Geologists and foresters keep asking us for a pocket transit: a compass, slope gauge and hand level in one case, with a mirror lid and sights. They take bearings, measure slopes, set out a chosen grade, and lay the case on a rock bed to read its dip. They work in dust and rain, mostly in Europe and North America. It's a premium tool that people keep for a working life, so a broken glass, a worn hinge or a blunt needle support must be replaceable at a bench. I expect to sell about 1,500 a year.

Shut, it should be no more than 100 mm across, counting whatever sticks out, and 42 mm thick, and weigh 750 g at most. Bearings should be good to a degree, with at least 30° of correction either way for local declination. Slopes should read from straight down to straight up, to a quarter of a degree, and also in per cent. The slope setting should move under one finger with less than 4 N, and then stay put. The needle's support mustn't wear or get knocked while the tool rides in a pocket, and nobody should have to think of that. The lid has to hold at any angle, and stay shut when the case is upside down. A 30 N push on the lid or a sight at the end of its travel mustn't bend anything. Please put a table of sines on it too.

It also clips into our field tripod. The yoke has two straight lips, 1.5 mm thick and 15 mm long, that enter from opposite sides with 73 mm between their tips. We're a small instrument workshop with no money for press tools or moulding dies, and two people do all the fitting.

---

## What a day in the field asks for

Three things drive the layout. Nothing magnetic may sit off to one side of the needle. The slope gauge must hold a setting, because users set out grades with it. The needle must be safe whenever the case is shut, without anyone remembering to do it.

## How large a needle the pocket allows

The needle is 50.5 mm long. Round it come a scale ring of 56 mm bore, a 70 mm glass, an 82 mm case, and 88 mm over the two hinges. One degree at the ring's bore is π × 56 / 360 = 0.49 mm, which the eye can halve. If the case grew until the hinges reached 100 mm, it would be 94 mm in diameter and weigh about 640 × (94/82)² = 840 g, which is too much.

Four flats are cut on the case, 75 mm apart. The two without hinges lie on the rock. Each has a slot 2 mm wide and 1.5 mm deep, so the yoke's lips bite 1 mm with 0.5 mm to spare at their tips.

## The main choices

| Question | Chosen | Weighed against it | Why that loses |
|---|---|---|---|
| Case | cast brass | aluminium | lighter, but its small threads wear sooner under repeated repair, and its coating would rub off on rock |
| Slope gauge | levels turned by hand | free pendulum | holds no preset grade and needs a damper and a lock |
| Its place | under the needle | a second 64 mm dial beside the compass | about 82 + 64 = 146 mm wide |
| Saving the needle | the closing lid lifts it | a thumb catch | gets forgotten |
| Keeping the lid shut | friction in the hinge | a spring catch | does nothing for the half-open lid, which needs friction anyway |

## Stacking it into 37 mm

From the table up: the case floor's top is at 5 mm, the dial's at 5.6, the levels reach 14.8, the needle lifter lies at 15.2 to 15.7 and the needle at 17.5 to 18. The glass starts at 21.7, the rim is at 25.5, the folded sight arm reaches 28.1, the mirror's face is at 29.3, the lid's back at 32.5 and the small sight's top at 37.

## Turning the levels round the needle's pivot

The pivot has the middle of the floor, so the levels' spindle stands 8 mm off centre, and the slope scale is centred on the spindle. A hollow spindle round the pivot would take away the pivot's firm seat in the floor. Near 90° the vernier frame would meet the 64 mm well, so the wall is undercut to 71.5 mm there.

A lever under the floor, inside a 3 mm high foot ring, turns the spindle directly. Its pad stops on that ring at 92.8° each way, just before the frame reaches the pivot. A wave washer holds the setting. The vernier has six steps in 11°, 1.83° each against 2° on the dial, so it reads 10 minutes.

## Lifting the needle with the lid

A pin in the rim is pushed down 1 mm. Play in its neck takes 0.3 mm, and the remaining 0.7 mm acts 7.8 mm from the fulcrum of a rocking strip. The strip's eye, 28.8 mm on the other side, would rise 0.7 / 7.8 × 28.8 = 2.6 mm. Of this, 0.85 mm reaches the hub, 0.8 mm lifts it to the glass, and 0.9 mm bends the strip. That bend clamps the hub with 3 × 110,000 × 0.031 × 0.93 / 25.8³ ≈ 0.55 N, far above the needle's weight of some 0.02 N.

## Correcting for declination

The degree ring has 120 teeth underneath, and a 10-tooth pinion turns it from outside with a screwdriver: 30° a turn, without end. A wave spring holds the ring down with 6 N, and a lock screw holds the pinion.

## Lid and sights that stay put

The lid weighs about 180 g, centred 41.5 mm from its pin: 0.18 × 9.81 × 41.5 = 73 N mm. Shut and upside down, the lift pin adds about 2.5 N × 13.6 mm = 34, so 107 N mm in all. A 3 mm slotted spring pin in reamed knuckles should brake with about 200 N mm, and 145 at the least; both are estimates to be tested.

With lid and arm laid flat, both peep holes stand 3.65 mm above the rim and 215 mm apart.

## Pieces and how they are made

At 1,500 a year without dies, sand patterns, laser cutting and bar work fit.

| Pieces | Material | Process | What it asks of the shape |
|---|---|---|---|
| Body, lid | brass CC754S | sand cast, turned, milled, polished | draft and stock on the casting; seats turned in one chucking |
| Dial, degree ring, vernier frame, sine table, rear lever | brass C260 sheet | laser cut, scales engraved; ring's rim and teeth milled | one thickness each |
| Lifter, level bracket | brass C260 sheet | laser cut, bent, pin holes reamed after | bend radius of at least the thickness |
| Spindle, adjusting screw, lifter post and axle, pins, level cup, level sleeve and its plug | brass C360 rod | turned, then milled or slotted | short overhang |
| Hub | brass C260 | turned, neck upset | ductile metal |
| Needle | spring steel, nickel plated | laser cut, magnetised | flat |
| Pivot | 420 stainless | turned, hardened, ground, lapped | grinding stock |
| Arm, hinge leaves, sight base | brass C360 bar | milled, reamed | round inside corners |
| Peep tip, small sight | brass C260 bar | milled, reamed | the same |
| Snap ring; spacer | brass C260; copper | rolled to open hoops | a gap |
| Lift spring | phosphor bronze | coiled | |

Bought: glass, mirror, sapphire jewel, two vials, two rubber sealing rings, wave spring, washers, spring pins and brass screws. The springs are phosphor bronze, to leave the needle alone. The pivot's steel is magnetic, but it is round and on the needle's axis, so it favours no direction.

## Order of fitting

1. Bond in the dial; fit the pinion, with its sealing ring, and the lock screw.
2. Solder the cup and steady pins to the frame, and the lever to the spindle. Cement the vials, and set the tube level to the vernier's zero.
3. Pass the spindle up through the floor; add fibre washer, frame, bracket, washer and screw, then try the lever's pull.
4. Fit lift spring, pin and lifter, with sealant under the head of the post's screw, and press the pivot in through the lifter's eye.
5. Add ring, wave spring, spacer and index pin, then needle, greased sealing ring, glass and snap ring. Press the lift pin flush and try that the needle is clamped.
6. Screw on the arm with its hinge, and the lid's hinge leaf opposite. Build up the lid and pin it on.

## Check against the brief

- **Size:** met, 88 mm over the hinges and 91 mm across their corners, of 100 allowed, and 37 mm thick, of 42.
- **Mass:** to be weighed. The estimate is 640 g, and I set 680 g as the ceiling.
- **Bearings to a degree:** to be tested. The ring's 0.05 mm shift costs 0.1°. The needle's tip is 2 mm wide and stops 2.5 to 3 mm short of the ring, so the user judges its middle. Its south end is 0.5 mm longer, to balance the field's downward pull. That pull varies across Europe and North America, so the balance has to be worked out for the weakest and the strongest.
- **Declination:** met, all round.
- **Slope range and per cent scale:** range met, 92.8° each way; the per cent scale runs to 100 each way, but is missed near 75% on one side. There the lifter's strip covers its only index, so the lifter has to be moved. Beyond about 85° the inner end of the vernier's zero line passes under the degree ring, by 0.6 mm at 90°, so the user must look slightly outward to see it.
- **Slope to a quarter degree:** to be tested. The vernier lies 1.3 mm above the dial, so looking 5° askew costs 1.3 × tan 5° / 27.5 = 0.24°. It must be read square on. Near 36° on one side the lifter's strip hides the zero line, and the reading must be taken from the vernier's outer ticks.
- **Lever under 4 N:** to be tested. I estimate 3.5 N, and over 4 N if the wave washer's gap comes out low. The same friction keeps the setting. So before the lifter goes in, the fitter must pull each lever with a spring balance and, if it takes 4 N or more, rub the fibre washer thinner, which widens that gap. The setting must then be tried again, to see that it still holds.
- **Needle safe in the pocket:** met at nominal sizes, since the closing lid lifts it 0.8 mm and clamps it. The fulcrum's height matters: if it is high, the pin may need 3.7 N until the fitter resets the strip. If it is low by 0.93 × 7.8 / 36.6 = 0.2 mm, the clamping is lost, so the fitter must try each needle with the pin pressed flush, and reset the strip here too.
- **Lid holds and stays shut:** to be tested. There is no catch, and a worn pin must be renewed.
- **30 N push:** to be tested. At the arm's most stressed section, beside its window, 30 × 33 / 6.1 ≈ 160 MPa, about half of what half-hard bar yields at. At the lid's far edge, the push pulls the two M2 screws of the lid's leaf with about 30 × 79 / 3.9 / 2 ≈ 300 N each. The hinge leaves are located only by their screws. Whether these can be tightened enough to keep the leaves from slipping under that pull has to be worked out; if not, the leaves need dowels.
- **Tripod yoke:** met, since lips 1.5 mm thick and 15 mm long enter slots 2 mm wide and 16 mm long between their round ends, and bite 1 mm each side.
- **Table of sines:** missed. The plate is on the lid's back, but it is bare: its figures, like the numbers on the scales, still have to be drawn as engraving artwork.
- **Dust and rain:** missed. The vials are sealed. Round the glass, which alone would leave a gap of 0.1 mm, a rubber ring is squeezed from 1 mm to 0.8 against the wall. It has its own groove, and a bead 0.3 mm deep above it keeps the ring in when the glass is drawn out. A small one on the adjusting screw sits inboard of the lock screw, so it stops water from that hole too. The lifter post's screw, which also pierces the floor, has sealant under its head. But water can still pass the spindle and the lift pin, so a soaked case must be opened and dried. Before release these two need a sealing ring each, which the model doesn't have yet. The rings' drag has to be worked out against the lever's 4 N, the lift pin's spring and the lid's hinge.
- **Repair:** met. The snap ring picks out, a suction cup draws the glass from its sealing ring, hinge pins drive out, and the pivot can be punched up from below. A broken mirror has to be prised out of its adhesive.
- **Cost:** not costed. Nor is the fitting timed: 1,500 a year means about six each working day from two people, so the steps have to be timed on the first batch. Magnetising the plated needles needs a step that the workshop must add or buy in.

design.py (build123d, millimetres) builds the pieces and their assembly, and ends with product, the parts list, where each made piece names the folder of its shop programs. Its other words: bodies: what moves as one, the first standing still; joins: how the copies of a body hold; joints: a tree, each at 0 in the pose drawn; after: joints that move first; holds_by: the pair that keeps a setting, or hand, or load; lifted: off the floor for this move; flexible: thin and springy; stops: copies that meet at the end of a range; couples: gears, screws, belts and cables; followers: pushed along until they touch; springs: their two ends; order: each copy with the way it comes from, and how far; show: about six seconds of the product at work; comes_out: pulls right out; limbs: a latch, tab or flap that bends as part of its piece; yearly: how many are made in a year; spec: the ratings, loads, sizes and flows of such a product; turn: leaves its place by turning. Part 1 of 2:

FILE: design.py
"""Brass pocket transit: compass, clinometer and hand level in a case with a mirror lid."""
from math import acos, asin, atan, cos, degrees, hypot, radians, sin, sqrt, tan

from build123d import *


LID_OPEN, ARM_OPEN, TIP_BENT = 113, 115, 27
CLINO_TURN, NEEDLE_TURN, RING_TURN = -7, -11, 125

# Body; heights (_Z) count from the table
CASE_D, FLAT, RIM_D, EDGE_BREAK = 82, 37.5, 79, 0.5
FOOT_D, FOOT_BORE, BASE_Z = 68, 62, 3  # ring that guards the rear lever
FLOOR_Z, LEDGE_Z, STEP_Z, SHOULDER_Z, RIM_Z = 5, 16.5, 19.2, 23, 25.5
WELL_D, SEAT_D, MOUTH_D = 64, 68, 70.4
SWEEP_D, SWEEP_H = 71.5, 2  # undercut above the dial, that the vernier swings into
SLOT_X, SLOT_Z, SLOT_L, SLOT_W, SLOT_DEPTH = -8, 12, 16, 2, 1.5  # for a tripod's yoke

# Dial, degree ring and glazing
TICK_W, TICK_DEPTH = 0.15, 0.3
DIAL_T, DIAL_PLAY = 0.6, 0.2
DIAL_D, DIAL_Z = WELL_D - DIAL_PLAY, FLOOR_Z + DIAL_T  # the well centres it, and the hole for the post's screw clocks it
SLOPE_R, SLOPE_FROM = 29.5, {10: 25.5, 5: 26.3, 1: 27}  # ticks by their step, in degrees
GRADE_R, GRADE_FROM = 33, {20: 30, 5: 30.5}  # likewise, in per cent
RING_D, RING_BORE, RING_T, RING_CHAMFER = SEAT_D - 0.1, 56, 2, 0.25
DEGREE_R, DEGREE_TO = RING_BORE / 2 - 0.1, {10: 31.5, 5: 30.8, 1: 30.2}
BRAKE_D, BRAKE_BORE, BRAKE_T, BRAKE_WAVES, BRAKE_FREE = 67.8, 65.8, 0.3, 6, 1.9  # wave spring, 6 N on the ring
BRAKE_Z = LEDGE_Z + RING_T
SPACER_R, SPACER_W, SPACER_H, SPACER_GAP = 34.1, 2, 2.5, 5
GLASS_D, GLASS_T, GLASS_Z = 70.2, 1.5, STEP_Z + SPACER_H
SEAL_T = 1  # cord of the sealing rings; squeezed to 0.8 across, they stay about as high
SNAP_R, SNAP_WIRE, SNAP_FREE = 34.7, 1.8, 20  # free, it stands 20 degrees wider open
SNAP_GAP, SNAP_TURN, SNAP_BEVEL = 6, 255, 0.5  # it closes by 4.2 degrees to pass the mouth; a pick gets under its ends
SNAP_Z = GLASS_Z + GLASS_T + SNAP_WIRE / 2
GROOVE_D, GROOVE_Z, GROOVE_H = 71.8, SNAP_Z - 0.85, 1.6  # its lip wedges the snap ring down on the glass
SEAL_GROOVE_Z, SEAL_GROOVE_H, SEAL_BEAD_D = GLASS_Z + 0.05, 1.2, 71.2  # as deep; the bead between the two grooves keeps the glass's seal in
INDEX_D, INDEX_L, INDEX_POINT, INDEX_TIP_R, INDEX_Z = 2, 8, 3, 0.2, STEP_Z + SPACER_H / 2

# Declination drive: a pinion under the ring's crown teeth, whose blind inner ends keep it from being pushed in
ADJUST_ANGLE, MODULE, PRESSURE_ANGLE, PINION_TEETH = 135, 0.5, 25, 10
RING_TEETH, CROWN_FLANK, CROWN_ADDENDUM, CROWN_DEPTH, CROWN_FROM = 120, 30, 0.5, 1.2, 30  # same base pitch as the pinion
PINION_PITCH_R, PINION_D = MODULE * PINION_TEETH / 2, MODULE * (PINION_TEETH + 2)
PINION_BASE_R = PINION_PITCH_R * cos(radians(PRESSURE_ANGLE))
ADJUST_Z = LEDGE_Z + CROWN_ADDENDUM - PINION_BASE_R / cos(radians(CROWN_FLANK))
PINION_R, PINION_W, ADJUST_D, ADJUST_L = 30.4, 2.4, 3.5, 10.4
ADJUST_SEAL_R, ADJUST_SEAL_D, ADJUST_SEAL_W = 34.8, 1.9, 1.4  # groove for a sealing ring, inboard of the lock screw
POCKET_W, POCKET_R, POCKET_Z, POCKET_CORNER = 9.4, 32.9, 11, 1.6
LOCK_R, LOCK_L, LOCK_GROOVE_D, LOCK_GROOVE_W, LOCK_THREAD_Z = 38, 6, 2.5, 2.7, 6.5
DRIVER_W, DRIVER_DEPTH = 1, 0.8

# Needle
NEEDLE_Z, NEEDLE_T, NEEDLE_W, NEEDLE_TIP_R, NEEDLE_WAIST = 17.5, 0.5, 10, 1, (10, 2.7)
NORTH_L, SOUTH_L = 25, 25.5  # magnetised lengthwise; the longer south end balances the dip
HUB_D, HUB_H, HUB_ROUND, HUB_GROOVE_D, HUB_GROOVE_Z, HUB_GROOVE_W = 7, 2.9, 1.2, 6, 0.6, 0.5
HUB_NECK_D, HUB_BEAD_D, HUB_BEAD_H, HUB_BORE = 4.5, 5.2, 0.6, 2.5
HUB_CONE = 0.8  # centres the lifted hub in the lifter's eye
JEWEL_D, JEWEL_T, JEWEL_PIT, JEWEL_PIT_R = 3, 1.5, 0.8, 0.1
JEWEL_Z = NEEDLE_Z + NEEDLE_T + HUB_H - JEWEL_T
PIVOT_D, PIVOT_FOOT_D, PIVOT_LEAD, PIVOT_SHANK = 3, 2, 0.4, 9  # a hollow punch presses its shank down on the floor
PIVOT_STEM_D, PIVOT_CONE, PIVOT_TIP_R = 1.5, 3, 0.05  # its ball tip touches only the bottom of the jewel's pit
PIVOT_L = JEWEL_Z + JEWEL_PIT - FLOOR_Z

# Needle lifter; radii (_R) count from the pivot. The hub meets the glass after 0.75 of the pin's stroke; the rest bends
# the half-hard strip by 0.9, which clamps the hub with 0.5 N
LIFT_ANGLE, LIFTER_Z, LIFTER_T, LIFTER_W, EYE_D = 222, 15.2, 0.5, 3, 10
EYE_HOLE, EYE_R = 3.8, -0.3  # the eye draws in as it rises, and is central once it is up
LIFT_PIN_R, LIFT_PIN_D, LIFT_HOLE_D, LIFT_STROKE, PIN_CHAMFER = 37.5, 2.4, 2.5, 1, 0.2
NECK_D, NECK_H, PIN_FOOT_H, FORK_W, FORK_FROM, FORK_R = 1.2, 0.8, 0.8, 1.4, 37.1, 38.3
LIFT_SPARE = 0.2  # stroke that is left when the lid is shut
SPRING_D, SPRING_WIRE, SPRING_L, SPRING_FREE, SPRING_COILS = 2.2, 0.25, 4.2, 4.9, 7  # under the lift pin
POST_R, POST_D, POST_TOP_Z, AXLE_DROP = 28.5, 4, 14.7, 3  # fulcrum, screwed on from under the floor
SADDLE_W, SADDLE_L, SADDLE_BEND = 4.2, 5, 0.5
AXLE_D, AXLE_L, AXLE_HOLE = 2, 6, 2.05  # pressed through saddle and post on the bench
TAIL_CUT_D, TAIL_CUT_R, TAIL_CUT_H = 20, 29.2, 2  # keyseat in the wall, whose roof stops the fork
TAIL_RELIEF = 0.15  # the roof is this much higher as far as the pin, so that only the fork's tips meet it
LIFTER_TOP_Z, AXLE_Z = LIFTER_Z + LIFTER_T, LIFTER_Z - AXLE_DROP
TAIL_CUTS = [(TAIL_CUT_R, LIFTER_TOP_Z), (LIFT_PIN_R - TAIL_CUT_D / 2, LIFTER_TOP_Z + TAIL_RELIEF)]  # centre and roof of each
PIN_FOOT_Z = LIFTER_Z - PIN_FOOT_H
SPRING_Z = PIN_FOOT_Z - SPRING_L

# Clinometer; x and y count from the spindle
SPINDLE_Y, SPINDLE_D, KEY_D, KEY_AF = 8, 5, 4.4, 3.8
FIBRE_D, FIBRE_T, SHEET_T = 12, 0.5, 0.8
FRAME_Z = DIAL_Z + FIBRE_T
BRACKET_Z = FRAME_Z + SHEET_T
FRAME_R, FRAME_HALF, FRAME_TAPER, FRAME_CORNER, LEG_W = 31.5, 15, 9, 3, 2.5
BAR_FROM, BAR_TO, LOBE_D, VERNIER_R = 2, 9, 10, 27.5
VERNIER_SPAN, VERNIER_STEPS, VERNIER_TO = 11, 6, {3: 29.2, 1: 28.8}  # in steps of 10 minutes
STEADY_D, STEADY_PLAY, STEADY_AT = 2, 0.02, [(-12.5, 6), (1.5, 6)]  # two pins tie the level to the vernier
EAR_HOLE = 2.4  # lets the tube be set to zero, by 1 degree each way
CUP_AT, CUP_D, CUP_H, CUP_CHAMFER, CUP_STUD_D = (14, 7.5), 13, 7.9, 0.3, 4
BULL_D, BULL_H, BULL_MARK_D, BULL_SEAT_D, BULL_SEAT_H = 8, 5.5, 3.5, 8.2, 5.8
TUBE_X, TUBE_Y, TUBE_UP, TUBE_D, TUBE_L = -16, 6.5, 4.4, 7, 21
TUBE_BORE, TUBE_END, TUBE_CHAMFER, PLUG_L, PLUG_SPIGOT = 5.2, 3.5, 0.5, 2.5, 1.5
VIAL_D, VIAL_L, WINDOW_AT, WINDOW_D, WINDOW_DEPTH = 5, 12, 9.5, 8, 2
EAR_W, EAR_DROP, EAR_BEND, BRACKET_LOBE_D, WASHER_D, WASHER_T = 8, 0.5, 0.8, 8.4, 8, 0.8
LEVER_T, LEVER_L, LEVER_HUB_D, LEVER_PAD_D, LEVER_GRIP_D = 1.2, 25.4, 12, 8, 4  # its pad stops on the foot ring
DRIVE_D, DRIVE_AF, SPINDLE_HEAD_D, SPINDLE_HEAD_H = 7, 5.5, 9, 0.8
WAVE_D, WAVE_T, WAVE_GAP, M5_WASHER_BORE = 10, 0.5, 0.7, 5.3  # DIN 137 M5, greased
LEVER_Z = BASE_Z - WAVE_GAP - LEVER_T
SPINDLE_TOP_Z = BRACKET_Z + SHEET_T / 2

# Hinges; a greased spring pin in reamed knuckles brakes with about 200 N mm, against 75 from the lid's weight
HINGE_W, KNUCKLE_W, KNUCKLE_R, HINGE_OUT, PIN_D = 24, 9, 2.5, 4, 3
HINGE_X, HINGE_Z, PLAY = FLAT + HINGE_OUT, SHOULDER_Z, 0.1
LEAF_T, LEAF_L, LID_LEAF_L, LEAF_BLEND = 2.8, 14, 9.2, 3.2
WEB_T, WEB_SETBACK, WING_SETBACK = 1.2, 1, 2.5  # what is left of a leaf opposite the other's knuckles
SCREW_Y, LEAF_SCREW_DOWN, LEAF_SCREW_UP = 8.1, 9.8, 5.3

# Lid; heights count from the face that shuts on the rim
LID_H, SKIRT_H, SKIRT_BORE, SKIRT_FLARE = 7, 2.3, 79.6, 30
RECESS_D, RECESS_H, NOTCH_W, NOTCH_H = 69, 5, 26.5, 3
MIRROR_D, MIRROR_T, PORT_X, PORT_D = 68.6, 1.2, -27, 10  # sighting window
TABLE_L, TABLE_W, TABLE_CORNER, TABLE_SCREWS = 48, 64, 3, (43, 59)  # sine table
SIGHT_X, SIGHT_UP, SIGHT_T, SIGHT_W, SIGHT_PIN_D, SIGHT_PIN_L = 40, 3, 3, 10.4, 1.5, 20
SIGHT_BASE_W, SIGHT_BASE_L, SIGHT_BASE_ROUND, SIGHT_BASE_SLOPE = 22, 14.5, 3, 30
SIGHT_BLADE_W, SIGHT_SHOULDER, SIGHT_SCREW_BACK, SIGHT_SCREW_SINK = 9.6, 3, 4.8, 1.4
SIGHT_R = SIGHT_T / 2
SIGHT_FLOOR = SIGHT_R + PLAY

# Sight arm and peep tip; lengths count from their pins
ARM_T, ARM_L, ARM_ROOT, ARM_SHOULDER, ARM_NECK, ARM_TIP_W, ARM_ROUND = 2.5, 50.5, 1.8, 8.5, 42, 12, 10
ARM_SLOT_FROM, ARM_SLOT_TO, ARM_SLOT_W, TONGUE_W, TONGUE_ROOM, ARM_CORNER = 6, 43, 7, 4, 3.2, 1.1
ARM_FACE = KNUCKLE_R + PLAY
HEEL = ARM_FACE + ARM_T
TIP_L, TIP_TOP_W, TIP_ROUND, POINT_W, POINT_L, TIP_PIN_D = 14, 11.5, 3, 3.5, 1.5, 1.5
PEEP_BACK, PEEP_D, PEEP_SINK_D = 4, 1.5, 3.5
TIP_SHOULDER, TIP_PIN_Z = (ARM_T + PLAY) / 2, -ARM_FACE - ARM_T / 2
SIGHT_L = TIP_L + TIP_PIN_Z + RIM_Z - HINGE_Z + LID_H + SIGHT_UP  # both peeps stand level when lid and arm lie flat

# Threads: pitch, and the head of a DIN 84 slotted screw (diameter, height, slot); headed screws go in with thread lock
PITCH = {2: 0.4, 2.5: 0.45}
HEAD = {2: (3.8, 1.3, 0.5), 2.5: (4.5, 1.6, 0.6)}
M2_LENGTHS = SHORT_L, LONG_L = 3, 6
M2_CLEAR, M2_SINK_D, TAP_DEPTH, PILOT_DEPTH = 2.2, 4.2, 4.1, 4.8
TIGHT, RUNNING = 0.02, 0.05  # on a shaft's diameter: ground pins, journals
SPRING_BACK = 0.015  # of a bronze spring pin's diameter; its hollow ends are left open

UP = (Align.CENTER, Align.CENTER, Align.MIN)
CUT = Mode.SUBTRACT


def polar(r, angle, z=0):
    return (r * cos(radians(angle)), r * sin(radians(angle)), z)


def rod(d, z0, z1, mode=Mode.ADD):
    """A cylinder between two heights, at the current locations."""
    with Locations((0, 0, z0)):
        Cylinder(d / 2, z1 - z0, align=UP, mode=mode)


def tapped(d):
    """A blind tapped hole with its pilot, down from the current locations."""
    rod(d, -TAP_DEPTH, 0, CUT)
    rod(d - PITCH[d], -PILOT_DEPTH, 0, CUT)


def cross_hole(d, x=0, z=0):
    """A hole right through, along y."""
    with Locations((x, 0, z)):
        Cylinder(d / 2, 2 * HINGE_W, rotation=(90, 0, 0), mode=CUT)


def ticks(values, ends, radius, angle):
    """(angle, from, to) of each tick of a scale; the roundest values get the longest ticks."""
    return [(angle(v), *sorted((radius, next(r for step, r in ends.items() if v % step == 0)))) for v in values]


DEGREE_TICKS = ticks(range(360), DEGREE_TO, DEGREE_R, lambda v: v)
DIAL_TICKS = (ticks(range(-90, 91), SLOPE_FROM, SLOPE_R, lambda v: v - 90)
              + ticks(range(-100, 101, 5), GRADE_FROM, GRADE_R, lambda v: degrees(atan(v / 100)) - 90))
VERNIER_TICKS = ticks([v for v in range(-VERNIER_STEPS, VERNIER_STEPS + 1) if v], VERNIER_TO, VERNIER_R - 0.1,
                      lambda v: v * VERNIER_SPAN / VERNIER_STEPS - 90)
VERNIER_TICKS.append((-90, VERNIER_R - 0.1, FRAME_R + 0.1))  # the zero runs right across, as the index of the grade scale


def engraving(scale, top, y=0):
    """The grooves of a scale whose centre lies at y, in a face at the height top."""
    return [Pos(0, y, top - TICK_DEPTH) * Rot(Z=angle) * Pos(r0, -TICK_W / 2) * Solid.make_box(r1 - r0, TICK_W, TICK_DEPTH)
            for angle, r0, r1 in scale]


def two_flats(d, across):
    with BuildSketch() as key:
        Circle(d / 2)
        Rectangle(across, d, mode=Mode.INTERSECT)
    return key.sketch


def make_body():
    with BuildPart() as body:
        rod(CASE_D, BASE_Z, SHOULDER_Z)
        chamfer(body.edges().sort_by(Axis.Z)[0], EDGE_BREAK)
        rod(RIM_D, SHOULDER_Z, RIM_Z)
        Box(2 * FLAT, 2 * FLAT, RIM_Z, align=UP, mode=Mode.INTERSECT)
        rod(FOOT_D, 0, BASE_Z)
        rod(FOOT_BORE, 0, BASE_Z, CUT)
        for d, z in ((WELL_D, FLOOR_Z), (SEAT_D, LEDGE_Z), (MOUTH_D, STEP_Z)):
            rod(d, z, RIM_Z, CUT)
        rod(SWEEP_D, DIAL_Z, DIAL_Z + SWEEP_H, CUT)
        rod(GROOVE_D, GROOVE_Z, GROOVE_Z + GROOVE_H, CUT)
        rod(SEAL_BEAD_D, SEAL_GROOVE_Z, GROOVE_Z, CUT)
        rod(GROOVE_D, SEAL_GROOVE_Z, SEAL_GROOVE_Z + SEAL_GROOVE_H, CUT)
        for side in (1, -1):
            with BuildSketch(Plane((SLOT_X, side * FLAT, SLOT_Z), (1, 0, 0), (0, side, 0))):
                SlotCenterToCenter(SLOT_L, SLOT_W)
            extrude(amount=-SLOT_DEPTH, mode=CUT)
        for d, at in FLOOR_HOLES:
            with Locations(at):
                rod(d, BASE_Z, FLOOR_Z, CUT)
        with Locations(*BODY_SCREWS):
            tapped(2)
        with Locations(INDEX_AT):
            rod(INDEX_D, -INDEX_L, 0, CUT)
        with Locations(polar(LIFT_PIN_R, LIFT_ANGLE)):
            rod(LIFT_HOLE_D, SPRING_Z, RIM_Z, CUT)
        for r, roof in TAIL_CUTS:
            with Locations(polar(r, LIFT_ANGLE)):
                rod(TAIL_CUT_D, roof - TAIL_CUT_H, roof, CUT)
        with BuildSketch(Plane.XY.offset(POCKET_Z).rotated((0, 0, ADJUST_ANGLE))):
            with Locations((POCKET_R, 0)):
                RectangleRounded(POCKET_W, POCKET_W, POCKET_CORNER, align=(Align.MAX, Align.CENTER))
        extrude(amount=LEDGE_Z - POCKET_Z, mode=CUT)
        with Locations(ADJUST_AT):
            rod(ADJUST_D, 0, CASE_D / 2 - PINION_R, CUT)
        with Locations(polar(LOCK_R, ADJUST_ANGLE)):
            rod(2.5, BASE_Z, ADJUST_Z, CUT)
            rod(LOCK_GROOVE_W, BASE_Z, LOCK_THREAD_Z, CUT)
    return body.part


def make_dial():
    with BuildPart() as dial:
        rod(DIAL_D, 0, DIAL_T)
        for d, at in DIAL_HOLES:
            with Locations(at):
                Hole(d / 2)
        add(engraving(DIAL_TICKS, DIAL_T, SPINDLE_Y), mode=CUT)
    return dial.part


def make_degree_ring():
    half = CROWN_DEPTH * tan(radians(CROWN_FLANK))
    with BuildPart() as gap:  # between two crown teeth
        with BuildSketch(Plane.YZ.offset(CROWN_FROM)):
            Polygon((-half, 0), (half, 0), (0, CROWN_DEPTH), align=None)
        extrude(amount=RING_D / 2 - CROWN_FROM)
        with Locations((CROWN_FROM, 0)):
            Cone(half, 0, CROWN_DEPTH, align=UP)
    with BuildPart() as ring:
        rod(RING_D, 0, RING_T)
        chamfer(ring.edges().sort_by(Axis.Z)[0], RING_CHAMFER, angle=90 - CROWN_FLANK, reference=ring.faces().sort_by(Axis.Z)[0])  # clears the seat's corner
        Hole(RING_BORE / 2)
        with PolarLocations(0, RING_TEETH, ADJUST_ANGLE - RING_TURN):
            add(gap.part, mode=CUT)
        add(engraving(DEGREE_TICKS, RING_T), mode=CUT)
    return ring.part


def make_adjusting_screw():
    base_r, root_r = PINION_BASE_R, PINION_PITCH_R - 1.25 * MODULE

    def involute(r):
        return degrees(tan(acos(base_r / r)) - acos(base_r / r))

    radii = [base_r + (PINION_D / 2 - base_r) * k / 4 for k in range(5)]
    flank = [polar(r, 90 / PINION_TEETH + involute(PINION_PITCH_R) - involute(r))[:2] for r in radii]
    with BuildSketch() as tooth:
        with BuildLine():
            Line((0, 0), flank[0])
            Spline(*flank)
            RadiusArc(flank[-1], (PINION_D / 2, 0), PINION_D / 2)
            mirror(about=Plane.XZ)
        make_face()
    with BuildPart() as screw:
        with BuildSketch():
            Circle(root_r)
            with PolarLocations(0, PINION_TEETH):
                add(tooth.sketch)
        extrude(amount=PINION_W)
        rod(ADJUST_D - RUNNING, PINION_W, ADJUST_L)
        for r, d, w in ((LOCK_R, LOCK_GROOVE_D, LOCK_GROOVE_W), (ADJUST_SEAL_R, ADJUST_SEAL_D, ADJUST_SEAL_W)):
            with Locations((0, 0, r - PINION_R)):
                Cylinder(ADJUST_D, w, mode=CUT)
                Cylinder(d / 2, w)
        with Locations((0, 0, ADJUST_L)):
            Box(ADJUST_D, DRIVER_W, 2 * DRIVER_DEPTH, mode=CUT)
    return screw.part


def make_spacer():
    with BuildPart() as spacer:
        with BuildSketch(Plane.XZ), Locations((SPACER_R, SPACER_H / 2)):
            Rectangle(SPACER_W, SPACER_H)
        revolve(axis=Axis.Z, revolution_arc=360 - SPACER_GAP)
    return spacer.part


def make_snap_ring():
    with BuildPart() as ring:
        with BuildSketch(Plane.XZ), Locations((SNAP_R, 0)):
            Circle(SNAP_WIRE / 2)
        revolve(axis=Axis.Z, revolution_arc=360 - SNAP_GAP)
        chamfer([end.edge() for end in ring.faces().filter_by(GeomType.PLANE)], SNAP_BEVEL)
    return ring.part


def make_index_pin():
    with BuildPart() as pin:
        rod(INDEX_D + TIGHT, INDEX_POINT - INDEX_L, 0)
        with Locations((0, 0, -INDEX_L)):
            Cone(INDEX_TIP_R, (INDEX_D + TIGHT) / 2, INDEX_POINT, align=UP)
    return pin.part

def make_pivot():
    with BuildPart() as pivot:
        rod(PIVOT_FOOT_D + TIGHT, BASE_Z - FLOOR_Z, 0)
        chamfer(pivot.edges().sort_by(Axis.Z)[0], PIVOT_LEAD, PIVOT_LEAD / 2, reference=pivot.faces().filter_by(GeomType.CYLINDER)[0])
        rod(PIVOT_D, 0, PIVOT_SHANK)
        rod(PIVOT_STEM_D, PIVOT_SHANK, PIVOT_L - PIVOT_CONE)
        with Locations((0, 0, PIVOT_L - PIVOT_CONE)):
            Cone(PIVOT_STEM_D / 2, PIVOT_TIP_R, PIVOT_CONE - PIVOT_TIP_R, align=UP)
        with Locations((0, 0, PIVOT_L - PIVOT_TIP_R)):
            Sphere(PIVOT_TIP_R, 0, 90, align=UP)
    return pivot.part


def make_needle():
    with BuildPart() as needle:
        with BuildSketch():
            with BuildLine():
                for way, length in ((-1, NORTH_L), (1, SOUTH_L)):
                    tip = way * (length - NEEDLE_TIP_R)
                    for side in (1, -1):
                        ThreePointArc((0, side * NEEDLE_W / 2), (way * NEEDLE_WAIST[0], side * NEEDLE_WAIST[1]), (tip, side * NEEDLE_TIP_R))
                    ThreePointArc((tip, NEEDLE_TIP_R), (way * length, 0), (tip, -NEEDLE_TIP_R))
            make_face()
            Circle((HUB_NECK_D + PLAY) / 2, mode=CUT)
        extrude(amount=NEEDLE_T)
    return needle.part

def make_hub(staked=True):
    """Stands on the needle's top face; its neck is upset to a bead under the needle."""
    bead_d = HUB_BEAD_D if staked else HUB_NECK_D
    cone_z = -NEEDLE_T - HUB_BEAD_H * (HUB_BEAD_D**2 - HUB_BORE**2) / (bead_d**2 - HUB_BORE**2)
    with BuildPart() as hub:
        rod(HUB_D, 0, HUB_H)
        fillet(hub.edges().sort_by(Axis.Z)[-1], HUB_ROUND)
        rod(HUB_D, HUB_GROOVE_Z, HUB_GROOVE_Z + HUB_GROOVE_W, CUT)
        rod(HUB_GROOVE_D, HUB_GROOVE_Z, HUB_GROOVE_Z + HUB_GROOVE_W)
        rod(HUB_NECK_D, -NEEDLE_T, 0)
        rod(bead_d, cone_z, -NEEDLE_T)
        with Locations((0, 0, cone_z - HUB_CONE)):
            Cone(HUB_NECK_D / 2 - HUB_CONE, HUB_NECK_D / 2, HUB_CONE, align=UP)
        Hole(HUB_BORE / 2)
        rod(JEWEL_D + RUNNING, HUB_H - JEWEL_T, HUB_H, CUT)
    return hub.part


def make_lifter():
    inside = SADDLE_W / 2
    with BuildPart() as lifter:
        with BuildSketch(Plane.YZ.offset(POST_R - SADDLE_L / 2)):  # saddle over the post
            with Locations((0, LIFTER_T)):
                RectangleRounded(2 * (inside + LIFTER_T), 4 * AXLE_DROP, SADDLE_BEND + LIFTER_T, align=(Align.CENTER, Align.MAX))
            RectangleRounded(2 * inside, 4 * AXLE_DROP, SADDLE_BEND, align=(Align.CENTER, Align.MAX), mode=CUT)
        extrude(amount=SADDLE_L)
        with BuildSketch(Plane.XZ), Locations((POST_R, 0)):
            SlotCenterToCenter(2 * AXLE_DROP, SADDLE_L, rotation=90)
        extrude(amount=SADDLE_W, both=True, mode=Mode.INTERSECT)
        cross_hole(AXLE_HOLE, POST_R, -AXLE_DROP)
        with BuildSketch():
            Rectangle(FORK_R, LIFTER_W, align=(Align.MIN, Align.CENTER))
            with Locations((EYE_R, 0)):
                Circle(EYE_D / 2)
                Circle(EYE_HOLE / 2, mode=CUT)
            SlotCenterPoint((FORK_R, 0), (FORK_FROM, 0), FORK_W, mode=CUT)
        extrude(amount=LIFTER_T)
    return lifter.part


def make_lifter_post():
    with BuildPart() as post:
        rod(POST_D, 0, POST_TOP_Z - DIAL_Z)
        with Locations(Rot(X=180)):
            tapped(2)
        cross_hole(AXLE_D, z=AXLE_Z - DIAL_Z)
    return post.part


def make_pin(d, length):
    with BuildPart() as pin:
        Cylinder(d / 2, length)
        chamfer(pin.edges().filter_by(GeomType.CIRCLE), PIN_CHAMFER)
    return pin.part


def make_lifter_axle():
    return make_pin(AXLE_D + TIGHT, AXLE_L)


def make_steady_pin():
    return make_pin(STEADY_D - STEADY_PLAY, 2 * SHEET_T)


def make_lift_pin():
    with BuildPart() as pin:
        rod(LIFT_PIN_D, 0, PIN_FOOT_H)
        rod(NECK_D, LIFT_STROKE + LIFT_SPARE - SPRING_L, PIN_FOOT_H + NECK_H)  # its tail guides the spring and limits the stroke
        rod(LIFT_PIN_D, PIN_FOOT_H + NECK_H, RIM_Z + LIFT_STROKE - PIN_FOOT_Z)
        chamfer(pin.edges().sort_by(Axis.Z)[-1], PIN_CHAMFER)
    return pin.part


def make_lift_spring():
    return make_disc(SPRING_D, SPRING_L, SPRING_D - 2 * SPRING_WIRE)


def wedge(half, top, radius, corner):
    """The frame's taper, from y = top out to an arc about the spindle."""
    with BuildSketch() as shape:
        Polygon(*[(side * (half + y * tan(radians(FRAME_TAPER))), y)
                  for side, y in ((1, -radius - 1), (1, top), (-1, top), (-1, -radius - 1))], align=None)
        Circle(radius, mode=Mode.INTERSECT)
        fillet(shape.vertices().filter_by(lambda v: abs(v.X) > 1 and (v.Y < 0 or v.Y > top - 0.1)), corner)
    return shape.sketch


def make_vernier_frame():
    with BuildPart() as frame:
        with BuildSketch():
            add(wedge(FRAME_HALF, BAR_TO, FRAME_R, FRAME_CORNER))
            add(wedge(FRAME_HALF - LEG_W, BAR_FROM, VERNIER_R, SHEET_T), mode=CUT)
            Circle(LOBE_D / 2)
            add(two_flats(KEY_D + PLAY, KEY_AF + PLAY), mode=CUT)
            with Locations(*STEADY_AT):
                Circle(STEADY_D / 2, mode=CUT)
            with Locations(CUP_AT):
                Circle(LOBE_D / 2)
                Circle((CUP_STUD_D + PLAY) / 2, mode=CUT)
        extrude(amount=SHEET_T)
        add(engraving(VERNIER_TICKS, SHEET_T), mode=CUT)
    return frame.part


def make_level_bracket():
    with BuildPart() as bracket:
        with BuildSketch(Plane.XZ.offset(-TUBE_Y)), Locations((TUBE_X + TUBE_L / 2, 2 * TUBE_UP)):
            RectangleRounded(TUBE_L + 2 * SHEET_T, 4 * TUBE_UP, EAR_BEND + SHEET_T)
            RectangleRounded(TUBE_L, 4 * TUBE_UP - 2 * SHEET_T, EAR_BEND, mode=CUT)
        extrude(amount=EAR_W / 2, both=True)
        with BuildSketch(Plane.YZ), Locations((TUBE_Y, 0)):
            SlotCenterToCenter(2 * (TUBE_UP - EAR_DROP), EAR_W, rotation=90)
            with Locations((0, TUBE_UP)):
                Circle(EAR_HOLE / 2, mode=CUT)
        extrude(amount=TUBE_L, both=True, mode=Mode.INTERSECT)
        with BuildSketch():
            Circle(BRACKET_LOBE_D / 2)
        extrude(amount=SHEET_T)
        Hole(SPINDLE_D / 2)
        with Locations(*STEADY_AT):
            Hole(STEADY_D / 2)
    return bracket.part


def make_level_sleeve():
    with BuildPart() as sleeve:
        rod(TUBE_D, 0, TUBE_L - PLUG_L)
        chamfer(sleeve.edges().sort_by(Axis.Z)[0], TUBE_CHAMFER)
        rod(TUBE_BORE, TUBE_END, TUBE_L, CUT)
        Hole(2 / 2)
        cross_hole(WINDOW_D, (TUBE_D + WINDOW_D) / 2 - WINDOW_DEPTH, WINDOW_AT)
    return sleeve.part


def make_sleeve_plug():
    with BuildPart() as plug:
        rod(TUBE_D, 0, PLUG_L)
        chamfer(plug.edges().sort_by(Axis.Z)[-1], TUBE_CHAMFER)
        rod(TUBE_BORE - RUNNING, -PLUG_SPIGOT, 0)
        Hole(2 / 2)
    return plug.part


def make_level_cup():
    with BuildPart() as cup:
        rod(CUP_D, 0, CUP_H)
        chamfer(cup.edges().sort_by(Axis.Z)[-1], CUP_CHAMFER)
        rod(BULL_SEAT_D, CUP_H - BULL_SEAT_H, CUP_H, CUT)
        rod(CUP_STUD_D, -SHEET_T, 0)
    return cup.part


def make_spindle():
    with BuildPart() as spindle:
        rod(SPINDLE_HEAD_D, -SPINDLE_HEAD_H, 0)
        extrude(two_flats(DRIVE_D, DRIVE_AF), LEVER_T)
        rod(SPINDLE_D - RUNNING, LEVER_T, FRAME_Z - LEVER_Z)
        extrude(two_flats(KEY_D, KEY_AF), SPINDLE_TOP_Z - LEVER_Z)
        with Locations((0, 0, SPINDLE_TOP_Z - LEVER_Z)):
            tapped(2.5)
    return spindle.part


def make_rear_lever():
    with BuildPart() as lever:
        with BuildSketch():
            Circle(LEVER_HUB_D / 2)
            Rectangle(LEVER_GRIP_D + 1, LEVER_L, align=(Align.CENTER, Align.MAX))
            add(two_flats(DRIVE_D + PLAY, DRIVE_AF + PLAY), mode=CUT)
            with Locations((0, -LEVER_L)):
                Circle(LEVER_PAD_D / 2)
                Circle(LEVER_GRIP_D / 2, mode=CUT)
        extrude(amount=LEVER_T)
    return lever.part


def leaf_profile(length, heel):
    """A hinge leaf seen along its pin, which is the origin; the plate hangs down on the left."""
    back, face, reach = -HINGE_OUT, LEAF_T - HINGE_OUT, KNUCKLE_R + LEAF_BLEND
    valley = Vector(-sqrt(reach**2 - LEAF_BLEND**2), LEAF_BLEND)
    throat = Vector(face + LEAF_BLEND, -sqrt(reach**2 - (face + LEAF_BLEND) ** 2))
    top = (back, valley.Y - sqrt(LEAF_BLEND**2 - (back - valley.X) ** 2))
    start = (KNUCKLE_R, 0) if heel else throat * KNUCKLE_R / reach
    with BuildSketch() as profile:
        with BuildLine():
            ThreePointArc(start, (0, KNUCKLE_R), valley * KNUCKLE_R / reach)
            RadiusArc(valley * KNUCKLE_R / reach, top, LEAF_BLEND)
            Polyline(top, (back, -length), (face, -length))
            if heel:
                Polyline((face, -length), (KNUCKLE_R, -HEEL), start)
            else:
                Line((face, -length), (face, throat.Y))
                RadiusArc((face, throat.Y), start, LEAF_BLEND)
        make_face()
    return profile.sketch


def make_leaf(length, screw_down, middle):
    """The pin lies along z. The leaf keeps its middle knuckle, or the outer two."""
    with BuildPart() as leaf:
        extrude(leaf_profile(length, middle), (KNUCKLE_W - PLAY if middle else HINGE_W) / 2, both=True)
        if not middle:
            Box(4 * length, 4 * length, KNUCKLE_W, mode=CUT)
        t, setback = (LEAF_T, WING_SETBACK) if middle else (WEB_T, WEB_SETBACK)
        with Locations((-HINGE_OUT, -length)):
            Box(t, length - setback, HINGE_W, align=(Align.MIN, Align.MIN, Align.CENTER))
        Hole(PIN_D / 2)
        with Locations(*leaf_screws(screw_down)):
            Hole(M2_CLEAR / 2, 2 * LEAF_T)
    return leaf.part


def leaf_screws(down):
    return [Pos(LEAF_T - HINGE_OUT, -down, z) * Rot(Y=90) for z in (SCREW_Y, -SCREW_Y)]


def make_body_leaf():
    return make_leaf(LEAF_L, LEAF_SCREW_DOWN, middle=False)


def make_lid_leaf():
    return make_leaf(LID_LEAF_L, LEAF_SCREW_UP, middle=True)


def make_lid():
    with BuildPart() as lid:
        rod(CASE_D, -SKIRT_H, LID_H)
        chamfer(lid.edges().sort_by(Axis.Z)[-1], EDGE_BREAK)
        Box(2 * FLAT, 2 * FLAT, 4 * LID_H, mode=Mode.INTERSECT)
        rod(SKIRT_BORE, -SKIRT_H, 0, CUT)
        rod(RECESS_D, 0, RECESS_H, CUT)
        for plane in (Plane.XZ, Plane.YZ):  # the skirt is open at each flat
            with BuildSketch(plane):
                Trapezoid(NOTCH_W + 2 * SKIRT_H * tan(radians(SKIRT_FLARE)), SKIRT_H, 90 - SKIRT_FLARE, align=(Align.CENTER, Align.MAX))
            extrude(amount=FLAT, both=True, mode=CUT)
        Box(FLAT, NOTCH_W, NOTCH_H, align=(Align.MIN, Align.CENTER, Align.MIN), mode=CUT)
        with Locations((PORT_X, 0)):
            Hole(PORT_D / 2)
        with Locations(*LID_LEAF_SCREWS):
            rod(2, -TAP_DEPTH, 0, CUT)
        with Locations((0, 0, LID_H)):
            with GridLocations(*TABLE_SCREWS, 2, 2):
                tapped(2)
            with Locations((SIGHT_X - SIGHT_SCREW_BACK, 0)), GridLocations(0, 2 * SCREW_Y, 1, 2):
                rod(2, NOTCH_H - LID_H, 0, CUT)
    return lid.part


def make_sine_table():
    with BuildPart() as table:
        with BuildSketch():
            RectangleRounded(TABLE_L, TABLE_W, TABLE_CORNER)
            SlotCenterPoint((-FLAT, 0), (PORT_X, 0), PORT_D + 2, mode=CUT)
            with GridLocations(*TABLE_SCREWS, 2, 2):
                Circle(M2_CLEAR / 2, mode=CUT)
        extrude(amount=DIAL_T)
    return table.part


def sight_base_profile():
    nose, slope = polar(SIGHT_R, SIGHT_BASE_SLOPE - 90)[:2], radians(SIGHT_BASE_SLOPE)
    toe = ((SIGHT_R - SIGHT_UP * cos(slope)) / sin(slope), -SIGHT_UP)
    with BuildSketch() as side:
        with BuildLine():
            Polyline((0, SIGHT_R), (-SIGHT_BASE_L, SIGHT_R), (-SIGHT_BASE_L, -SIGHT_UP), toe, nose)
            ThreePointArc(nose, (SIGHT_R, 0), (0, SIGHT_R))
        make_face()
        fillet(side.vertices().group_by(Axis.X)[0].sort_by(Axis.Y)[-1], SIGHT_BASE_ROUND)
    return side.sketch


def make_sight_base():
    """The pin lies along z, and the lid's back below it in y. The square end of the slot's floor stops the raised sight."""
    with BuildPart() as base:
        extrude(sight_base_profile(), SIGHT_BASE_W / 2, both=True)
        with Locations((0, -SIGHT_FLOOR)):
            Box(2 * SIGHT_BASE_L, 2 * SIGHT_UP, SIGHT_W, align=(Align.CENTER, Align.MIN, Align.CENTER), mode=CUT)
        Box(2 * SIGHT_FLOOR, 2 * SIGHT_UP, SIGHT_W, mode=CUT)
        Hole(SIGHT_PIN_D / 2)
        with Locations(*SIGHT_SCREWS):
            rod(M2_SINK_D, 0, SIGHT_SCREW_SINK, CUT)
            Hole(M2_CLEAR / 2)
    return base.part


def blade(shoulder, length, width):
    """A sight's outline along x, with round corners and a point."""
    top = min(width, TIP_TOP_W)
    with BuildSketch() as shape:
        Polygon((shoulder, -width / 2), (length, -top / 2), (length, top / 2), (shoulder, width / 2), align=None)
        fillet(shape.vertices().group_by(Axis.X)[-1], TIP_ROUND)
        Polygon((length, -POINT_W / 2), (length + POINT_L, -0.2), (length + POINT_L, 0.2), (length, POINT_W / 2), align=None)
    return shape.sketch


def make_sight(shoulder, length, width, t, tongue, pin_d):
    """A blade with a countersunk peep hole, on a round-ended tongue whose pin lies along y."""
    with BuildPart() as sight:
        extrude(blade(shoulder, length, width), t / 2, both=True)
        Cylinder(t / 2, tongue, rotation=(90, 0, 0))
        Box(shoulder, tongue, t, align=(Align.MIN, Align.CENTER, Align.CENTER))
        cross_hole(pin_d)
        with Locations((length - PEEP_BACK, 0, t / 2)):
            CounterSinkHole(PEEP_D / 2, PEEP_SINK_D / 2, counter_sink_angle=90)
    return sight.part


SMALL_SIGHT = (SIGHT_SHOULDER, SIGHT_L, SIGHT_BLADE_W, SIGHT_T, SIGHT_W - PLAY, SIGHT_PIN_D)
PEEP_TIP = (TIP_SHOULDER, TIP_L, ARM_TIP_W, ARM_T, TONGUE_W - PLAY, TIP_PIN_D)


def make_small_sight():
    return make_sight(*SMALL_SIGHT)


def make_peep_tip():
    return make_sight(*PEEP_TIP)


def arm_outline():
    half, end = (KNUCKLE_W - PLAY) / 2, ARM_L + ARM_T / 2
    with BuildSketch() as outline:
        with BuildLine():
            Polyline((-KNUCKLE_R, 0), (-KNUCKLE_R, half), (ARM_ROOT, half), (ARM_ROOT, HINGE_W / 2), (ARM_SHOULDER, HINGE_W / 2))
            TangentArc((ARM_NECK, ARM_TIP_W / 2), (ARM_SHOULDER, HINGE_W / 2), tangent=(-1, 0))
            Polyline((ARM_NECK, ARM_TIP_W / 2), (end, ARM_TIP_W / 2), (end, TONGUE_W / 2),
                     (ARM_L - TONGUE_ROOM, TONGUE_W / 2), (ARM_L - TONGUE_ROOM, 0))
            mirror(about=Plane.XZ)
        make_face()
        for x, y, r in ((ARM_SHOULDER, HINGE_W / 2, ARM_ROUND), (ARM_ROOT, half, ARM_CORNER), (ARM_L - TONGUE_ROOM, TONGUE_W / 2, ARM_CORNER)):
            fillet(outline.vertices().filter_by(lambda v: hypot(v.X - x, abs(v.Y) - y) < 0.01), r)
        with Locations(((ARM_SLOT_FROM + ARM_SLOT_TO) / 2, 0)):
            SlotOverall(ARM_SLOT_TO - ARM_SLOT_FROM, ARM_SLOT_W, mode=CUT)
    return outline.sketch


def make_sight_arm():
    """Lies out along x from its pin; the knuckle's square heel is the stop, and so are the fork's corners for the tip."""
    with BuildPart() as arm:
        extrude(Pos(Z=-HEEL) * arm_outline(), ARM_T, dir=(0, 0, 1))
        fillet(arm.edges().filter_by(Axis.Y).group_by(Axis.X)[-1].group_by(Axis.Z)[-1], ARM_T / 2)
        Cylinder(KNUCKLE_R, KNUCKLE_W - PLAY, rotation=(90, 0, 0))
        Box(2 * KNUCKLE_R, KNUCKLE_W - PLAY, HEEL, align=(Align.CENTER, Align.CENTER, Align.MAX))
        cross_hole(PIN_D)
        cross_hole(TIP_PIN_D, ARM_L, TIP_PIN_Z)
    return arm.part


# Bought parts
def make_disc(d, t, hole=0):
    with BuildPart() as disc:
        rod(d, 0, t)
        if hole:
            Hole(hole / 2)
    return disc.part


def make_ring_spring():
    """A single turn with a gap, as it lies squeezed between the degree ring and the spacer."""
    rise = (STEP_Z - BRAKE_Z - BRAKE_T) / 2
    edges = [Spline(*[polar(d / 2, a, rise * (1 - cos(radians(BRAKE_WAVES * a)))) for a in range(5, 360, 5)]) for d in (BRAKE_BORE, BRAKE_D)]
    with BuildPart() as spring:
        extrude(Face.make_surface_from_curves(*(edge.edge() for edge in edges)), BRAKE_T, dir=(0, 0, 1))
    return spring.part


def make_round_vial():
    with BuildPart() as vial:
        rod(BULL_D, 0, BULL_H)
        rod(BULL_MARK_D + TICK_W, BULL_H - TICK_W, BULL_H, CUT)  # the circle that the bubble is centred in
        rod(BULL_MARK_D - TICK_W, 0, BULL_H)
    return vial.part


def make_mirror():
    with BuildPart() as glass:
        rod(MIRROR_D, 0, MIRROR_T)
        Box(MIRROR_D, 2 * TICK_W, TICK_DEPTH, mode=CUT)  # sighting line
        with Locations((PORT_X, 0)):
            Hole(PORT_D / 2)  # clear glass, where the silvering is left off
    return glass.part


def make_jewel():
    flank = Vector(polar(JEWEL_PIT_R, 45)) + (0, JEWEL_PIT - JEWEL_PIT_R)
    with BuildPart() as jewel:
        with BuildSketch(Plane.XZ):
            with BuildLine():
                Polyline(flank, (flank.X + flank.Y, 0), (JEWEL_D / 2, 0), (JEWEL_D / 2, JEWEL_T), (0, JEWEL_T), (0, JEWEL_PIT))
                RadiusArc((0, JEWEL_PIT), flank, JEWEL_PIT_R)
            make_face()
        revolve(axis=Axis.Z)
    return jewel.part

def make_spring_pin(d, length):
    """ISO 8752, as large as it springs back from its hole: it stays in the longer knuckles and brakes the shorter."""
    with BuildPart() as pin:
        Cylinder(d * (1 + SPRING_BACK) / 2, length)
        chamfer(pin.edges().filter_by(GeomType.CIRCLE), d / 10)
        Hole(0.3 * d)
        Box(d, d / 10, length, align=(Align.MIN, Align.CENTER, Align.CENTER), mode=CUT)
    return pin.part


def make_screw(d, length):
    head_d, head_h, slot = HEAD[d]
    with BuildPart() as screw:
        rod(head_d, 0, head_h)
        fillet(screw.edges().sort_by(Axis.Z)[-1], 0.4)
        rod(d, -length, 0)
        with Locations((0, 0, head_h)):
            Box(head_d, slot, head_h, mode=CUT)
    return screw.part


def make_lock_screw():
    with BuildPart() as screw:
        rod(2.5, -LOCK_L, 0)
        chamfer(screw.edges().sort_by(Axis.Z)[0], 0.5)
        Box(2.5, 0.4, 1.8, mode=CUT)
    return screw.part


# Places
POST_HOLE = (M2_CLEAR, polar(POST_R, LIFT_ANGLE)[:2])
FLOOR_HOLES = [(PIVOT_FOOT_D, (0, 0)), (SPINDLE_D, (0, SPINDLE_Y)), POST_HOLE]
DIAL_HOLES = [(PIVOT_D + 2 * DIAL_PLAY, (0, 0)), (SPINDLE_D + 2 * DIAL_PLAY, (0, SPINDLE_Y)), POST_HOLE]
INDEX_AT = Pos(FLAT, 0, INDEX_Z) * Rot(Y=90)

ADJUST_AT = Rot(Z=ADJUST_ANGLE) * Pos(PINION_R, 0, ADJUST_Z) * Rot(Y=90)
LEAVES = [Rot(Z=angle) * Pos(HINGE_X, 0, HINGE_Z) * Rot(X=90) for angle in (0, 180)]
BODY_SCREWS = [leaf * screw * Pos(Z=-LEAF_T) for leaf in LEAVES for screw in leaf_screws(LEAF_SCREW_DOWN)]
LID_LEAF_AT = Pos(-HINGE_X, 0, HINGE_Z - RIM_Z) * Rot(Y=180) * Rot(X=90)
LID_LEAF_SCREWS = [LID_LEAF_AT * screw * Pos(Z=-LEAF_T) for screw in leaf_screws(LEAF_SCREW_UP)]
SIGHT_BASE_AT = Pos(SIGHT_X, 0, LID_H + SIGHT_UP) * Rot(X=90)
SIGHT_SCREWS = [Pos(-SIGHT_SCREW_BACK, SIGHT_R - SIGHT_SCREW_SINK, z) * Rot(X=-90) for z in (SCREW_Y, -SCREW_Y)]
LID_AT = Pos(-HINGE_X, 0, HINGE_Z) * Rot(Y=-LID_OPEN) * Pos(HINGE_X, 0, RIM_Z - HINGE_Z)
ARM_AT = Pos(HINGE_X, 0, HINGE_Z) * Rot(Y=ARM_OPEN - 180)
TIP_AT = ARM_AT * Pos(ARM_L, 0, TIP_PIN_Z) * Rot(Y=-TIP_BENT)
CLINO_AT = Pos(0, SPINDLE_Y) * Rot(Z=CLINO_TURN)
TUBE_AT = CLINO_AT * Pos(TUBE_X, TUBE_Y, BRACKET_Z + TUBE_UP) * Rot(Y=90) * Rot(Z=180)
LIFT_AT = Rot(Z=LIFT_ANGLE)

if __name__ == "__main__":
    body_leaf, hinge_pin = make_body_leaf(), make_spring_pin(PIN_D, HINGE_W)
    steady_pin = make_steady_pin()
    short_screw, long_screw = (make_screw(2, length) for length in M2_LENGTHS)
    assembly = Compound(children=[
        Location() * make_body(),  # Body-1
        Pos(Z=FLOOR_Z) * make_dial(),  # Dial-1
        Pos(Z=LEDGE_Z) * Rot(Z=RING_TURN) * make_degree_ring(),  # Degree ring-1
        ADJUST_AT * make_adjusting_screw(),  # Adjusting screw-1
        ADJUST_AT * Pos(Z=ADJUST_SEAL_R - PINION_R - SEAL_T / 2) * make_disc(ADJUST_D, SEAL_T, ADJUST_SEAL_D),  # Adjuster seal-1
        Pos(polar(LOCK_R, ADJUST_ANGLE, ADJUST_Z - LOCK_GROOVE_D / 2 - LOCK_L)) * Rot(X=180) * make_lock_screw(),  # Lock screw-1
        Pos(Z=BRAKE_Z) * make_ring_spring(),  # Ring spring-1
        Pos(Z=STEP_Z) * Rot(Z=SPACER_GAP / 2) * make_spacer(),  # Spacer-1
        INDEX_AT * make_index_pin(),  # Index pin-1
        Pos(Z=SEAL_GROOVE_Z + (SEAL_GROOVE_H - SEAL_T) / 2) * make_disc(GROOVE_D, SEAL_T, GLASS_D),  # Glass seal-1
        Pos(Z=GLASS_Z) * make_disc(GLASS_D, GLASS_T),  # Cover glass-1
        Pos(Z=SNAP_Z) * Rot(Z=SNAP_TURN) * make_snap_ring(),  # Snap ring-1
        Pos(Z=FLOOR_Z) * make_pivot(),  # Pivot-1
        Pos(Z=NEEDLE_Z) * Rot(Z=NEEDLE_TURN) * make_needle(),  # Needle-1
        Pos(Z=NEEDLE_Z + NEEDLE_T) * make_hub(),  # Hub-1
        Pos(Z=JEWEL_Z) * make_jewel(),  # Jewel-1
        LIFT_AT * Pos(Z=LIFTER_Z) * make_lifter(),  # Lifter-1
        LIFT_AT * Pos(POST_R, 0, DIAL_Z) * make_lifter_post(),  # Lifter post-1
        LIFT_AT * Pos(POST_R, 0, AXLE_Z) * Rot(X=90) * make_lifter_axle(),  # Lifter axle-1
        LIFT_AT * Pos(POST_R, 0, BASE_Z) * Rot(X=180) * long_screw,  # Post screw-1
        LIFT_AT * Pos(LIFT_PIN_R, 0, PIN_FOOT_Z) * make_lift_pin(),  # Lift pin-1
        LIFT_AT * Pos(LIFT_PIN_R, 0, SPRING_Z) * make_lift_spring(),  # Lift spring-1
        CLINO_AT * Pos(Z=LEVER_Z) * make_spindle(),  # Spindle-1
        CLINO_AT * Pos(Z=LEVER_Z) * make_rear_lever(),  # Rear lever-1
        CLINO_AT * Pos(Z=LEVER_Z + LEVER_T) * make_disc(WAVE_D, WAVE_T, M5_WASHER_BORE),  # Wave washer-1
        CLINO_AT * Pos(Z=DIAL_Z) * make_disc(FIBRE_D, FIBRE_T, M5_WASHER_BORE),  # Fibre washer-1
        CLINO_AT * Pos(Z=FRAME_Z) * make_vernier_frame(),  # Vernier frame-1
        *[CLINO_AT * Pos(x, y, BRACKET_Z) * steady_pin for x, y in STEADY_AT],  # Steady pin
        CLINO_AT * Pos(Z=BRACKET_Z) * make_level_bracket(),  # Level bracket-1
        CLINO_AT * Pos(Z=BRACKET_Z + SHEET_T) * make_disc(WASHER_D, WASHER_T, 2.7),  # Arm washer-1
        CLINO_AT * Pos(Z=BRACKET_Z + SHEET_T + WASHER_T) * make_screw(2.5, 4),  # Arm screw-1
        CLINO_AT * Pos(*CUP_AT, BRACKET_Z) * make_level_cup(),  # Level cup-1
        CLINO_AT * Pos(*CUP_AT, BRACKET_Z + CUP_H - BULL_SEAT_H) * make_round_vial(),  # Round vial-1
        TUBE_AT * make_level_sleeve(),  # Level sleeve-1
        TUBE_AT * Pos(Z=TUBE_END) * make_disc(VIAL_D, VIAL_L),  # Tube vial-1
        TUBE_AT * Pos(Z=TUBE_L - PLUG_L) * make_sleeve_plug(),  # Sleeve plug-1
        *[TUBE_AT * end * short_screw for end in (Pos(Z=-SHEET_T) * Rot(X=180), Pos(Z=TUBE_L + SHEET_T))],  # Level screw
        *[leaf * body_leaf for leaf in LEAVES],  # Body leaf
        *[screw * Pos(Z=LEAF_T) * long_screw for screw in BODY_SCREWS],  # Leaf screw
        *[leaf * hinge_pin for leaf in LEAVES],  # Hinge pin
        ARM_AT * make_sight_arm(),  # Sight arm-1
        TIP_AT * make_peep_tip(),  # Peep tip-1
        TIP_AT * Rot(X=90) * make_spring_pin(TIP_PIN_D, ARM_TIP_W),  # Tip pin-1
        LID_AT * make_lid(),  # Lid-1
        LID_AT * LID_LEAF_AT * make_lid_leaf(),  # Lid leaf-1
        *[LID_AT * screw * Pos(Z=LEAF_T) * long_screw for screw in LID_LEAF_SCREWS],  # Leaf screw
        LID_AT * Pos(Z=RECESS_H - MIRROR_T) * make_mirror(),  # Mirror-1
        LID_AT * Pos(Z=LID_H) * make_sine_table(),  # Sine table-1
        *[LID_AT * Pos(Z=LID_H + DIAL_T) * at * short_screw for at in GridLocations(*TABLE_SCREWS, 2, 2)],  # Table screw
        LID_AT * SIGHT_BASE_AT * make_sight_base(),  # Sight base-1
        LID_AT * SIGHT_BASE_AT * make_spring_pin(SIGHT_PIN_D, SIGHT_PIN_L),  # Sight pin-1
        *[LID_AT * SIGHT_BASE_AT * screw * long_screw for screw in SIGHT_SCREWS],  # Sight screw
        LID_AT * Pos(SIGHT_X, 0, LID_H + SIGHT_UP) * Rot(Z=180) * make_small_sight(),  # Small sight-1
    ])


def made(name, material="brass C360", finish="polished brass", **more):
    return {name: {"folder": name.lower().replace(" ", "_"), "material": material, "finish": finish, **more}}


def screw(d, length):
    return {"bought": f"slotted cheese head screw DIN 84 M{d}x{length}, brass", "material": "brass", "finish": "brass",
            "threads": [{"male": True, "d": d, "pitch": PITCH[d], "from": [0, 0, 0], "to": [0, 0, -length]}]}


def spring_pin(d, length):
    return {"bought": f"slotted spring pin {d}x{length} to ISO 8752 sizes, phosphor bronze", "material": "phosphor bronze",
            "finish": "brass", "flexible": True}


def point(place):
    return [round(v, 3) for v in place.position]


def copies(name, *numbers):
    return [f"{name}-{n}" for n in numbers or (1,)]


def put(name, way, travel, *numbers):
    return {"put": copies(name, *numbers), "from": list(way), "travel": travel}


def overrun(x, y, wall):
    """Degrees that a corner at (x, y) from its pin turns on until its x is wall."""
    return degrees(asin(wall / hypot(x, y)) - asin(x / hypot(x, y)))


HEEL_STOP = 180 + overrun(KNUCKLE_R, HEEL, HINGE_OUT - WEB_T)
FOLD_STOP = -degrees(PLAY / (HINGE_X - sqrt(MOUTH_D**2 - HINGE_W**2) / 2))  # the folded arm lies on the rim's inner edge
TIP_OVER = overrun(ARM_T / 2, ARM_T / 2, TIP_SHOULDER)
CLINO_STOP = degrees(acos((LEVER_L**2 + SPINDLE_Y**2 - (FOOT_BORE - LEVER_PAD_D) ** 2 / 4) / (2 * LEVER_L * SPINDLE_Y)))
SIGHT_STOP_DOWN = (SIGHT_R + SIGHT_FLOOR * sin(radians(SIGHT_BASE_SLOPE))) / cos(radians(SIGHT_BASE_SLOPE))
SIGHT_STOP = 270 - overrun(SIGHT_FLOOR, SIGHT_STOP_DOWN, SIGHT_R)
LIFTER_ROCK = degrees((LIFT_STROKE - NECK_H + LIFTER_T) / (LIFT_PIN_R - LIFT_PIN_D / 2 - POST_R))
LOCK_TURNS = (ADJUST_Z - LOCK_GROOVE_D / 2 - BASE_Z) / PITCH[2.5]
NEEDLE_LIFT = GLASS_Z - JEWEL_Z - JEWEL_T
EYE_GAP = NEEDLE_Z - HUB_BEAD_H - (HUB_NECK_D - EYE_HOLE) / 2 - LIFTER_TOP_Z
STRIP_ROOT_R = POST_R - SADDLE_L / 2 - LIFTER_T
STRIP_BEND = degrees((radians(LIFTER_ROCK) * (POST_R - EYE_R) - EYE_GAP - NEEDLE_LIFT) / (STRIP_ROOT_R - EYE_R))
X, Y, Z = Vector(1, 0, 0), Vector(0, 1, 0), Vector(0, 0, 1)
LID_BACK, LID_ALONG = LID_AT.z_axis.direction, LID_AT.x_axis.direction
TUBE_WAY, LIFT_OUT, LIFT_ACROSS = TUBE_AT.z_axis.direction, LIFT_AT.x_axis.direction, LIFT_AT.y_axis.direction
ADJUST_OUT = ADJUST_AT.z_axis.direction

product = {
    "name": "Brass pocket transit",
    "yearly": 1500,
    "pieces": {
        **made("Body", "brass CC754S"), **made("Lid", "brass CC754S"),
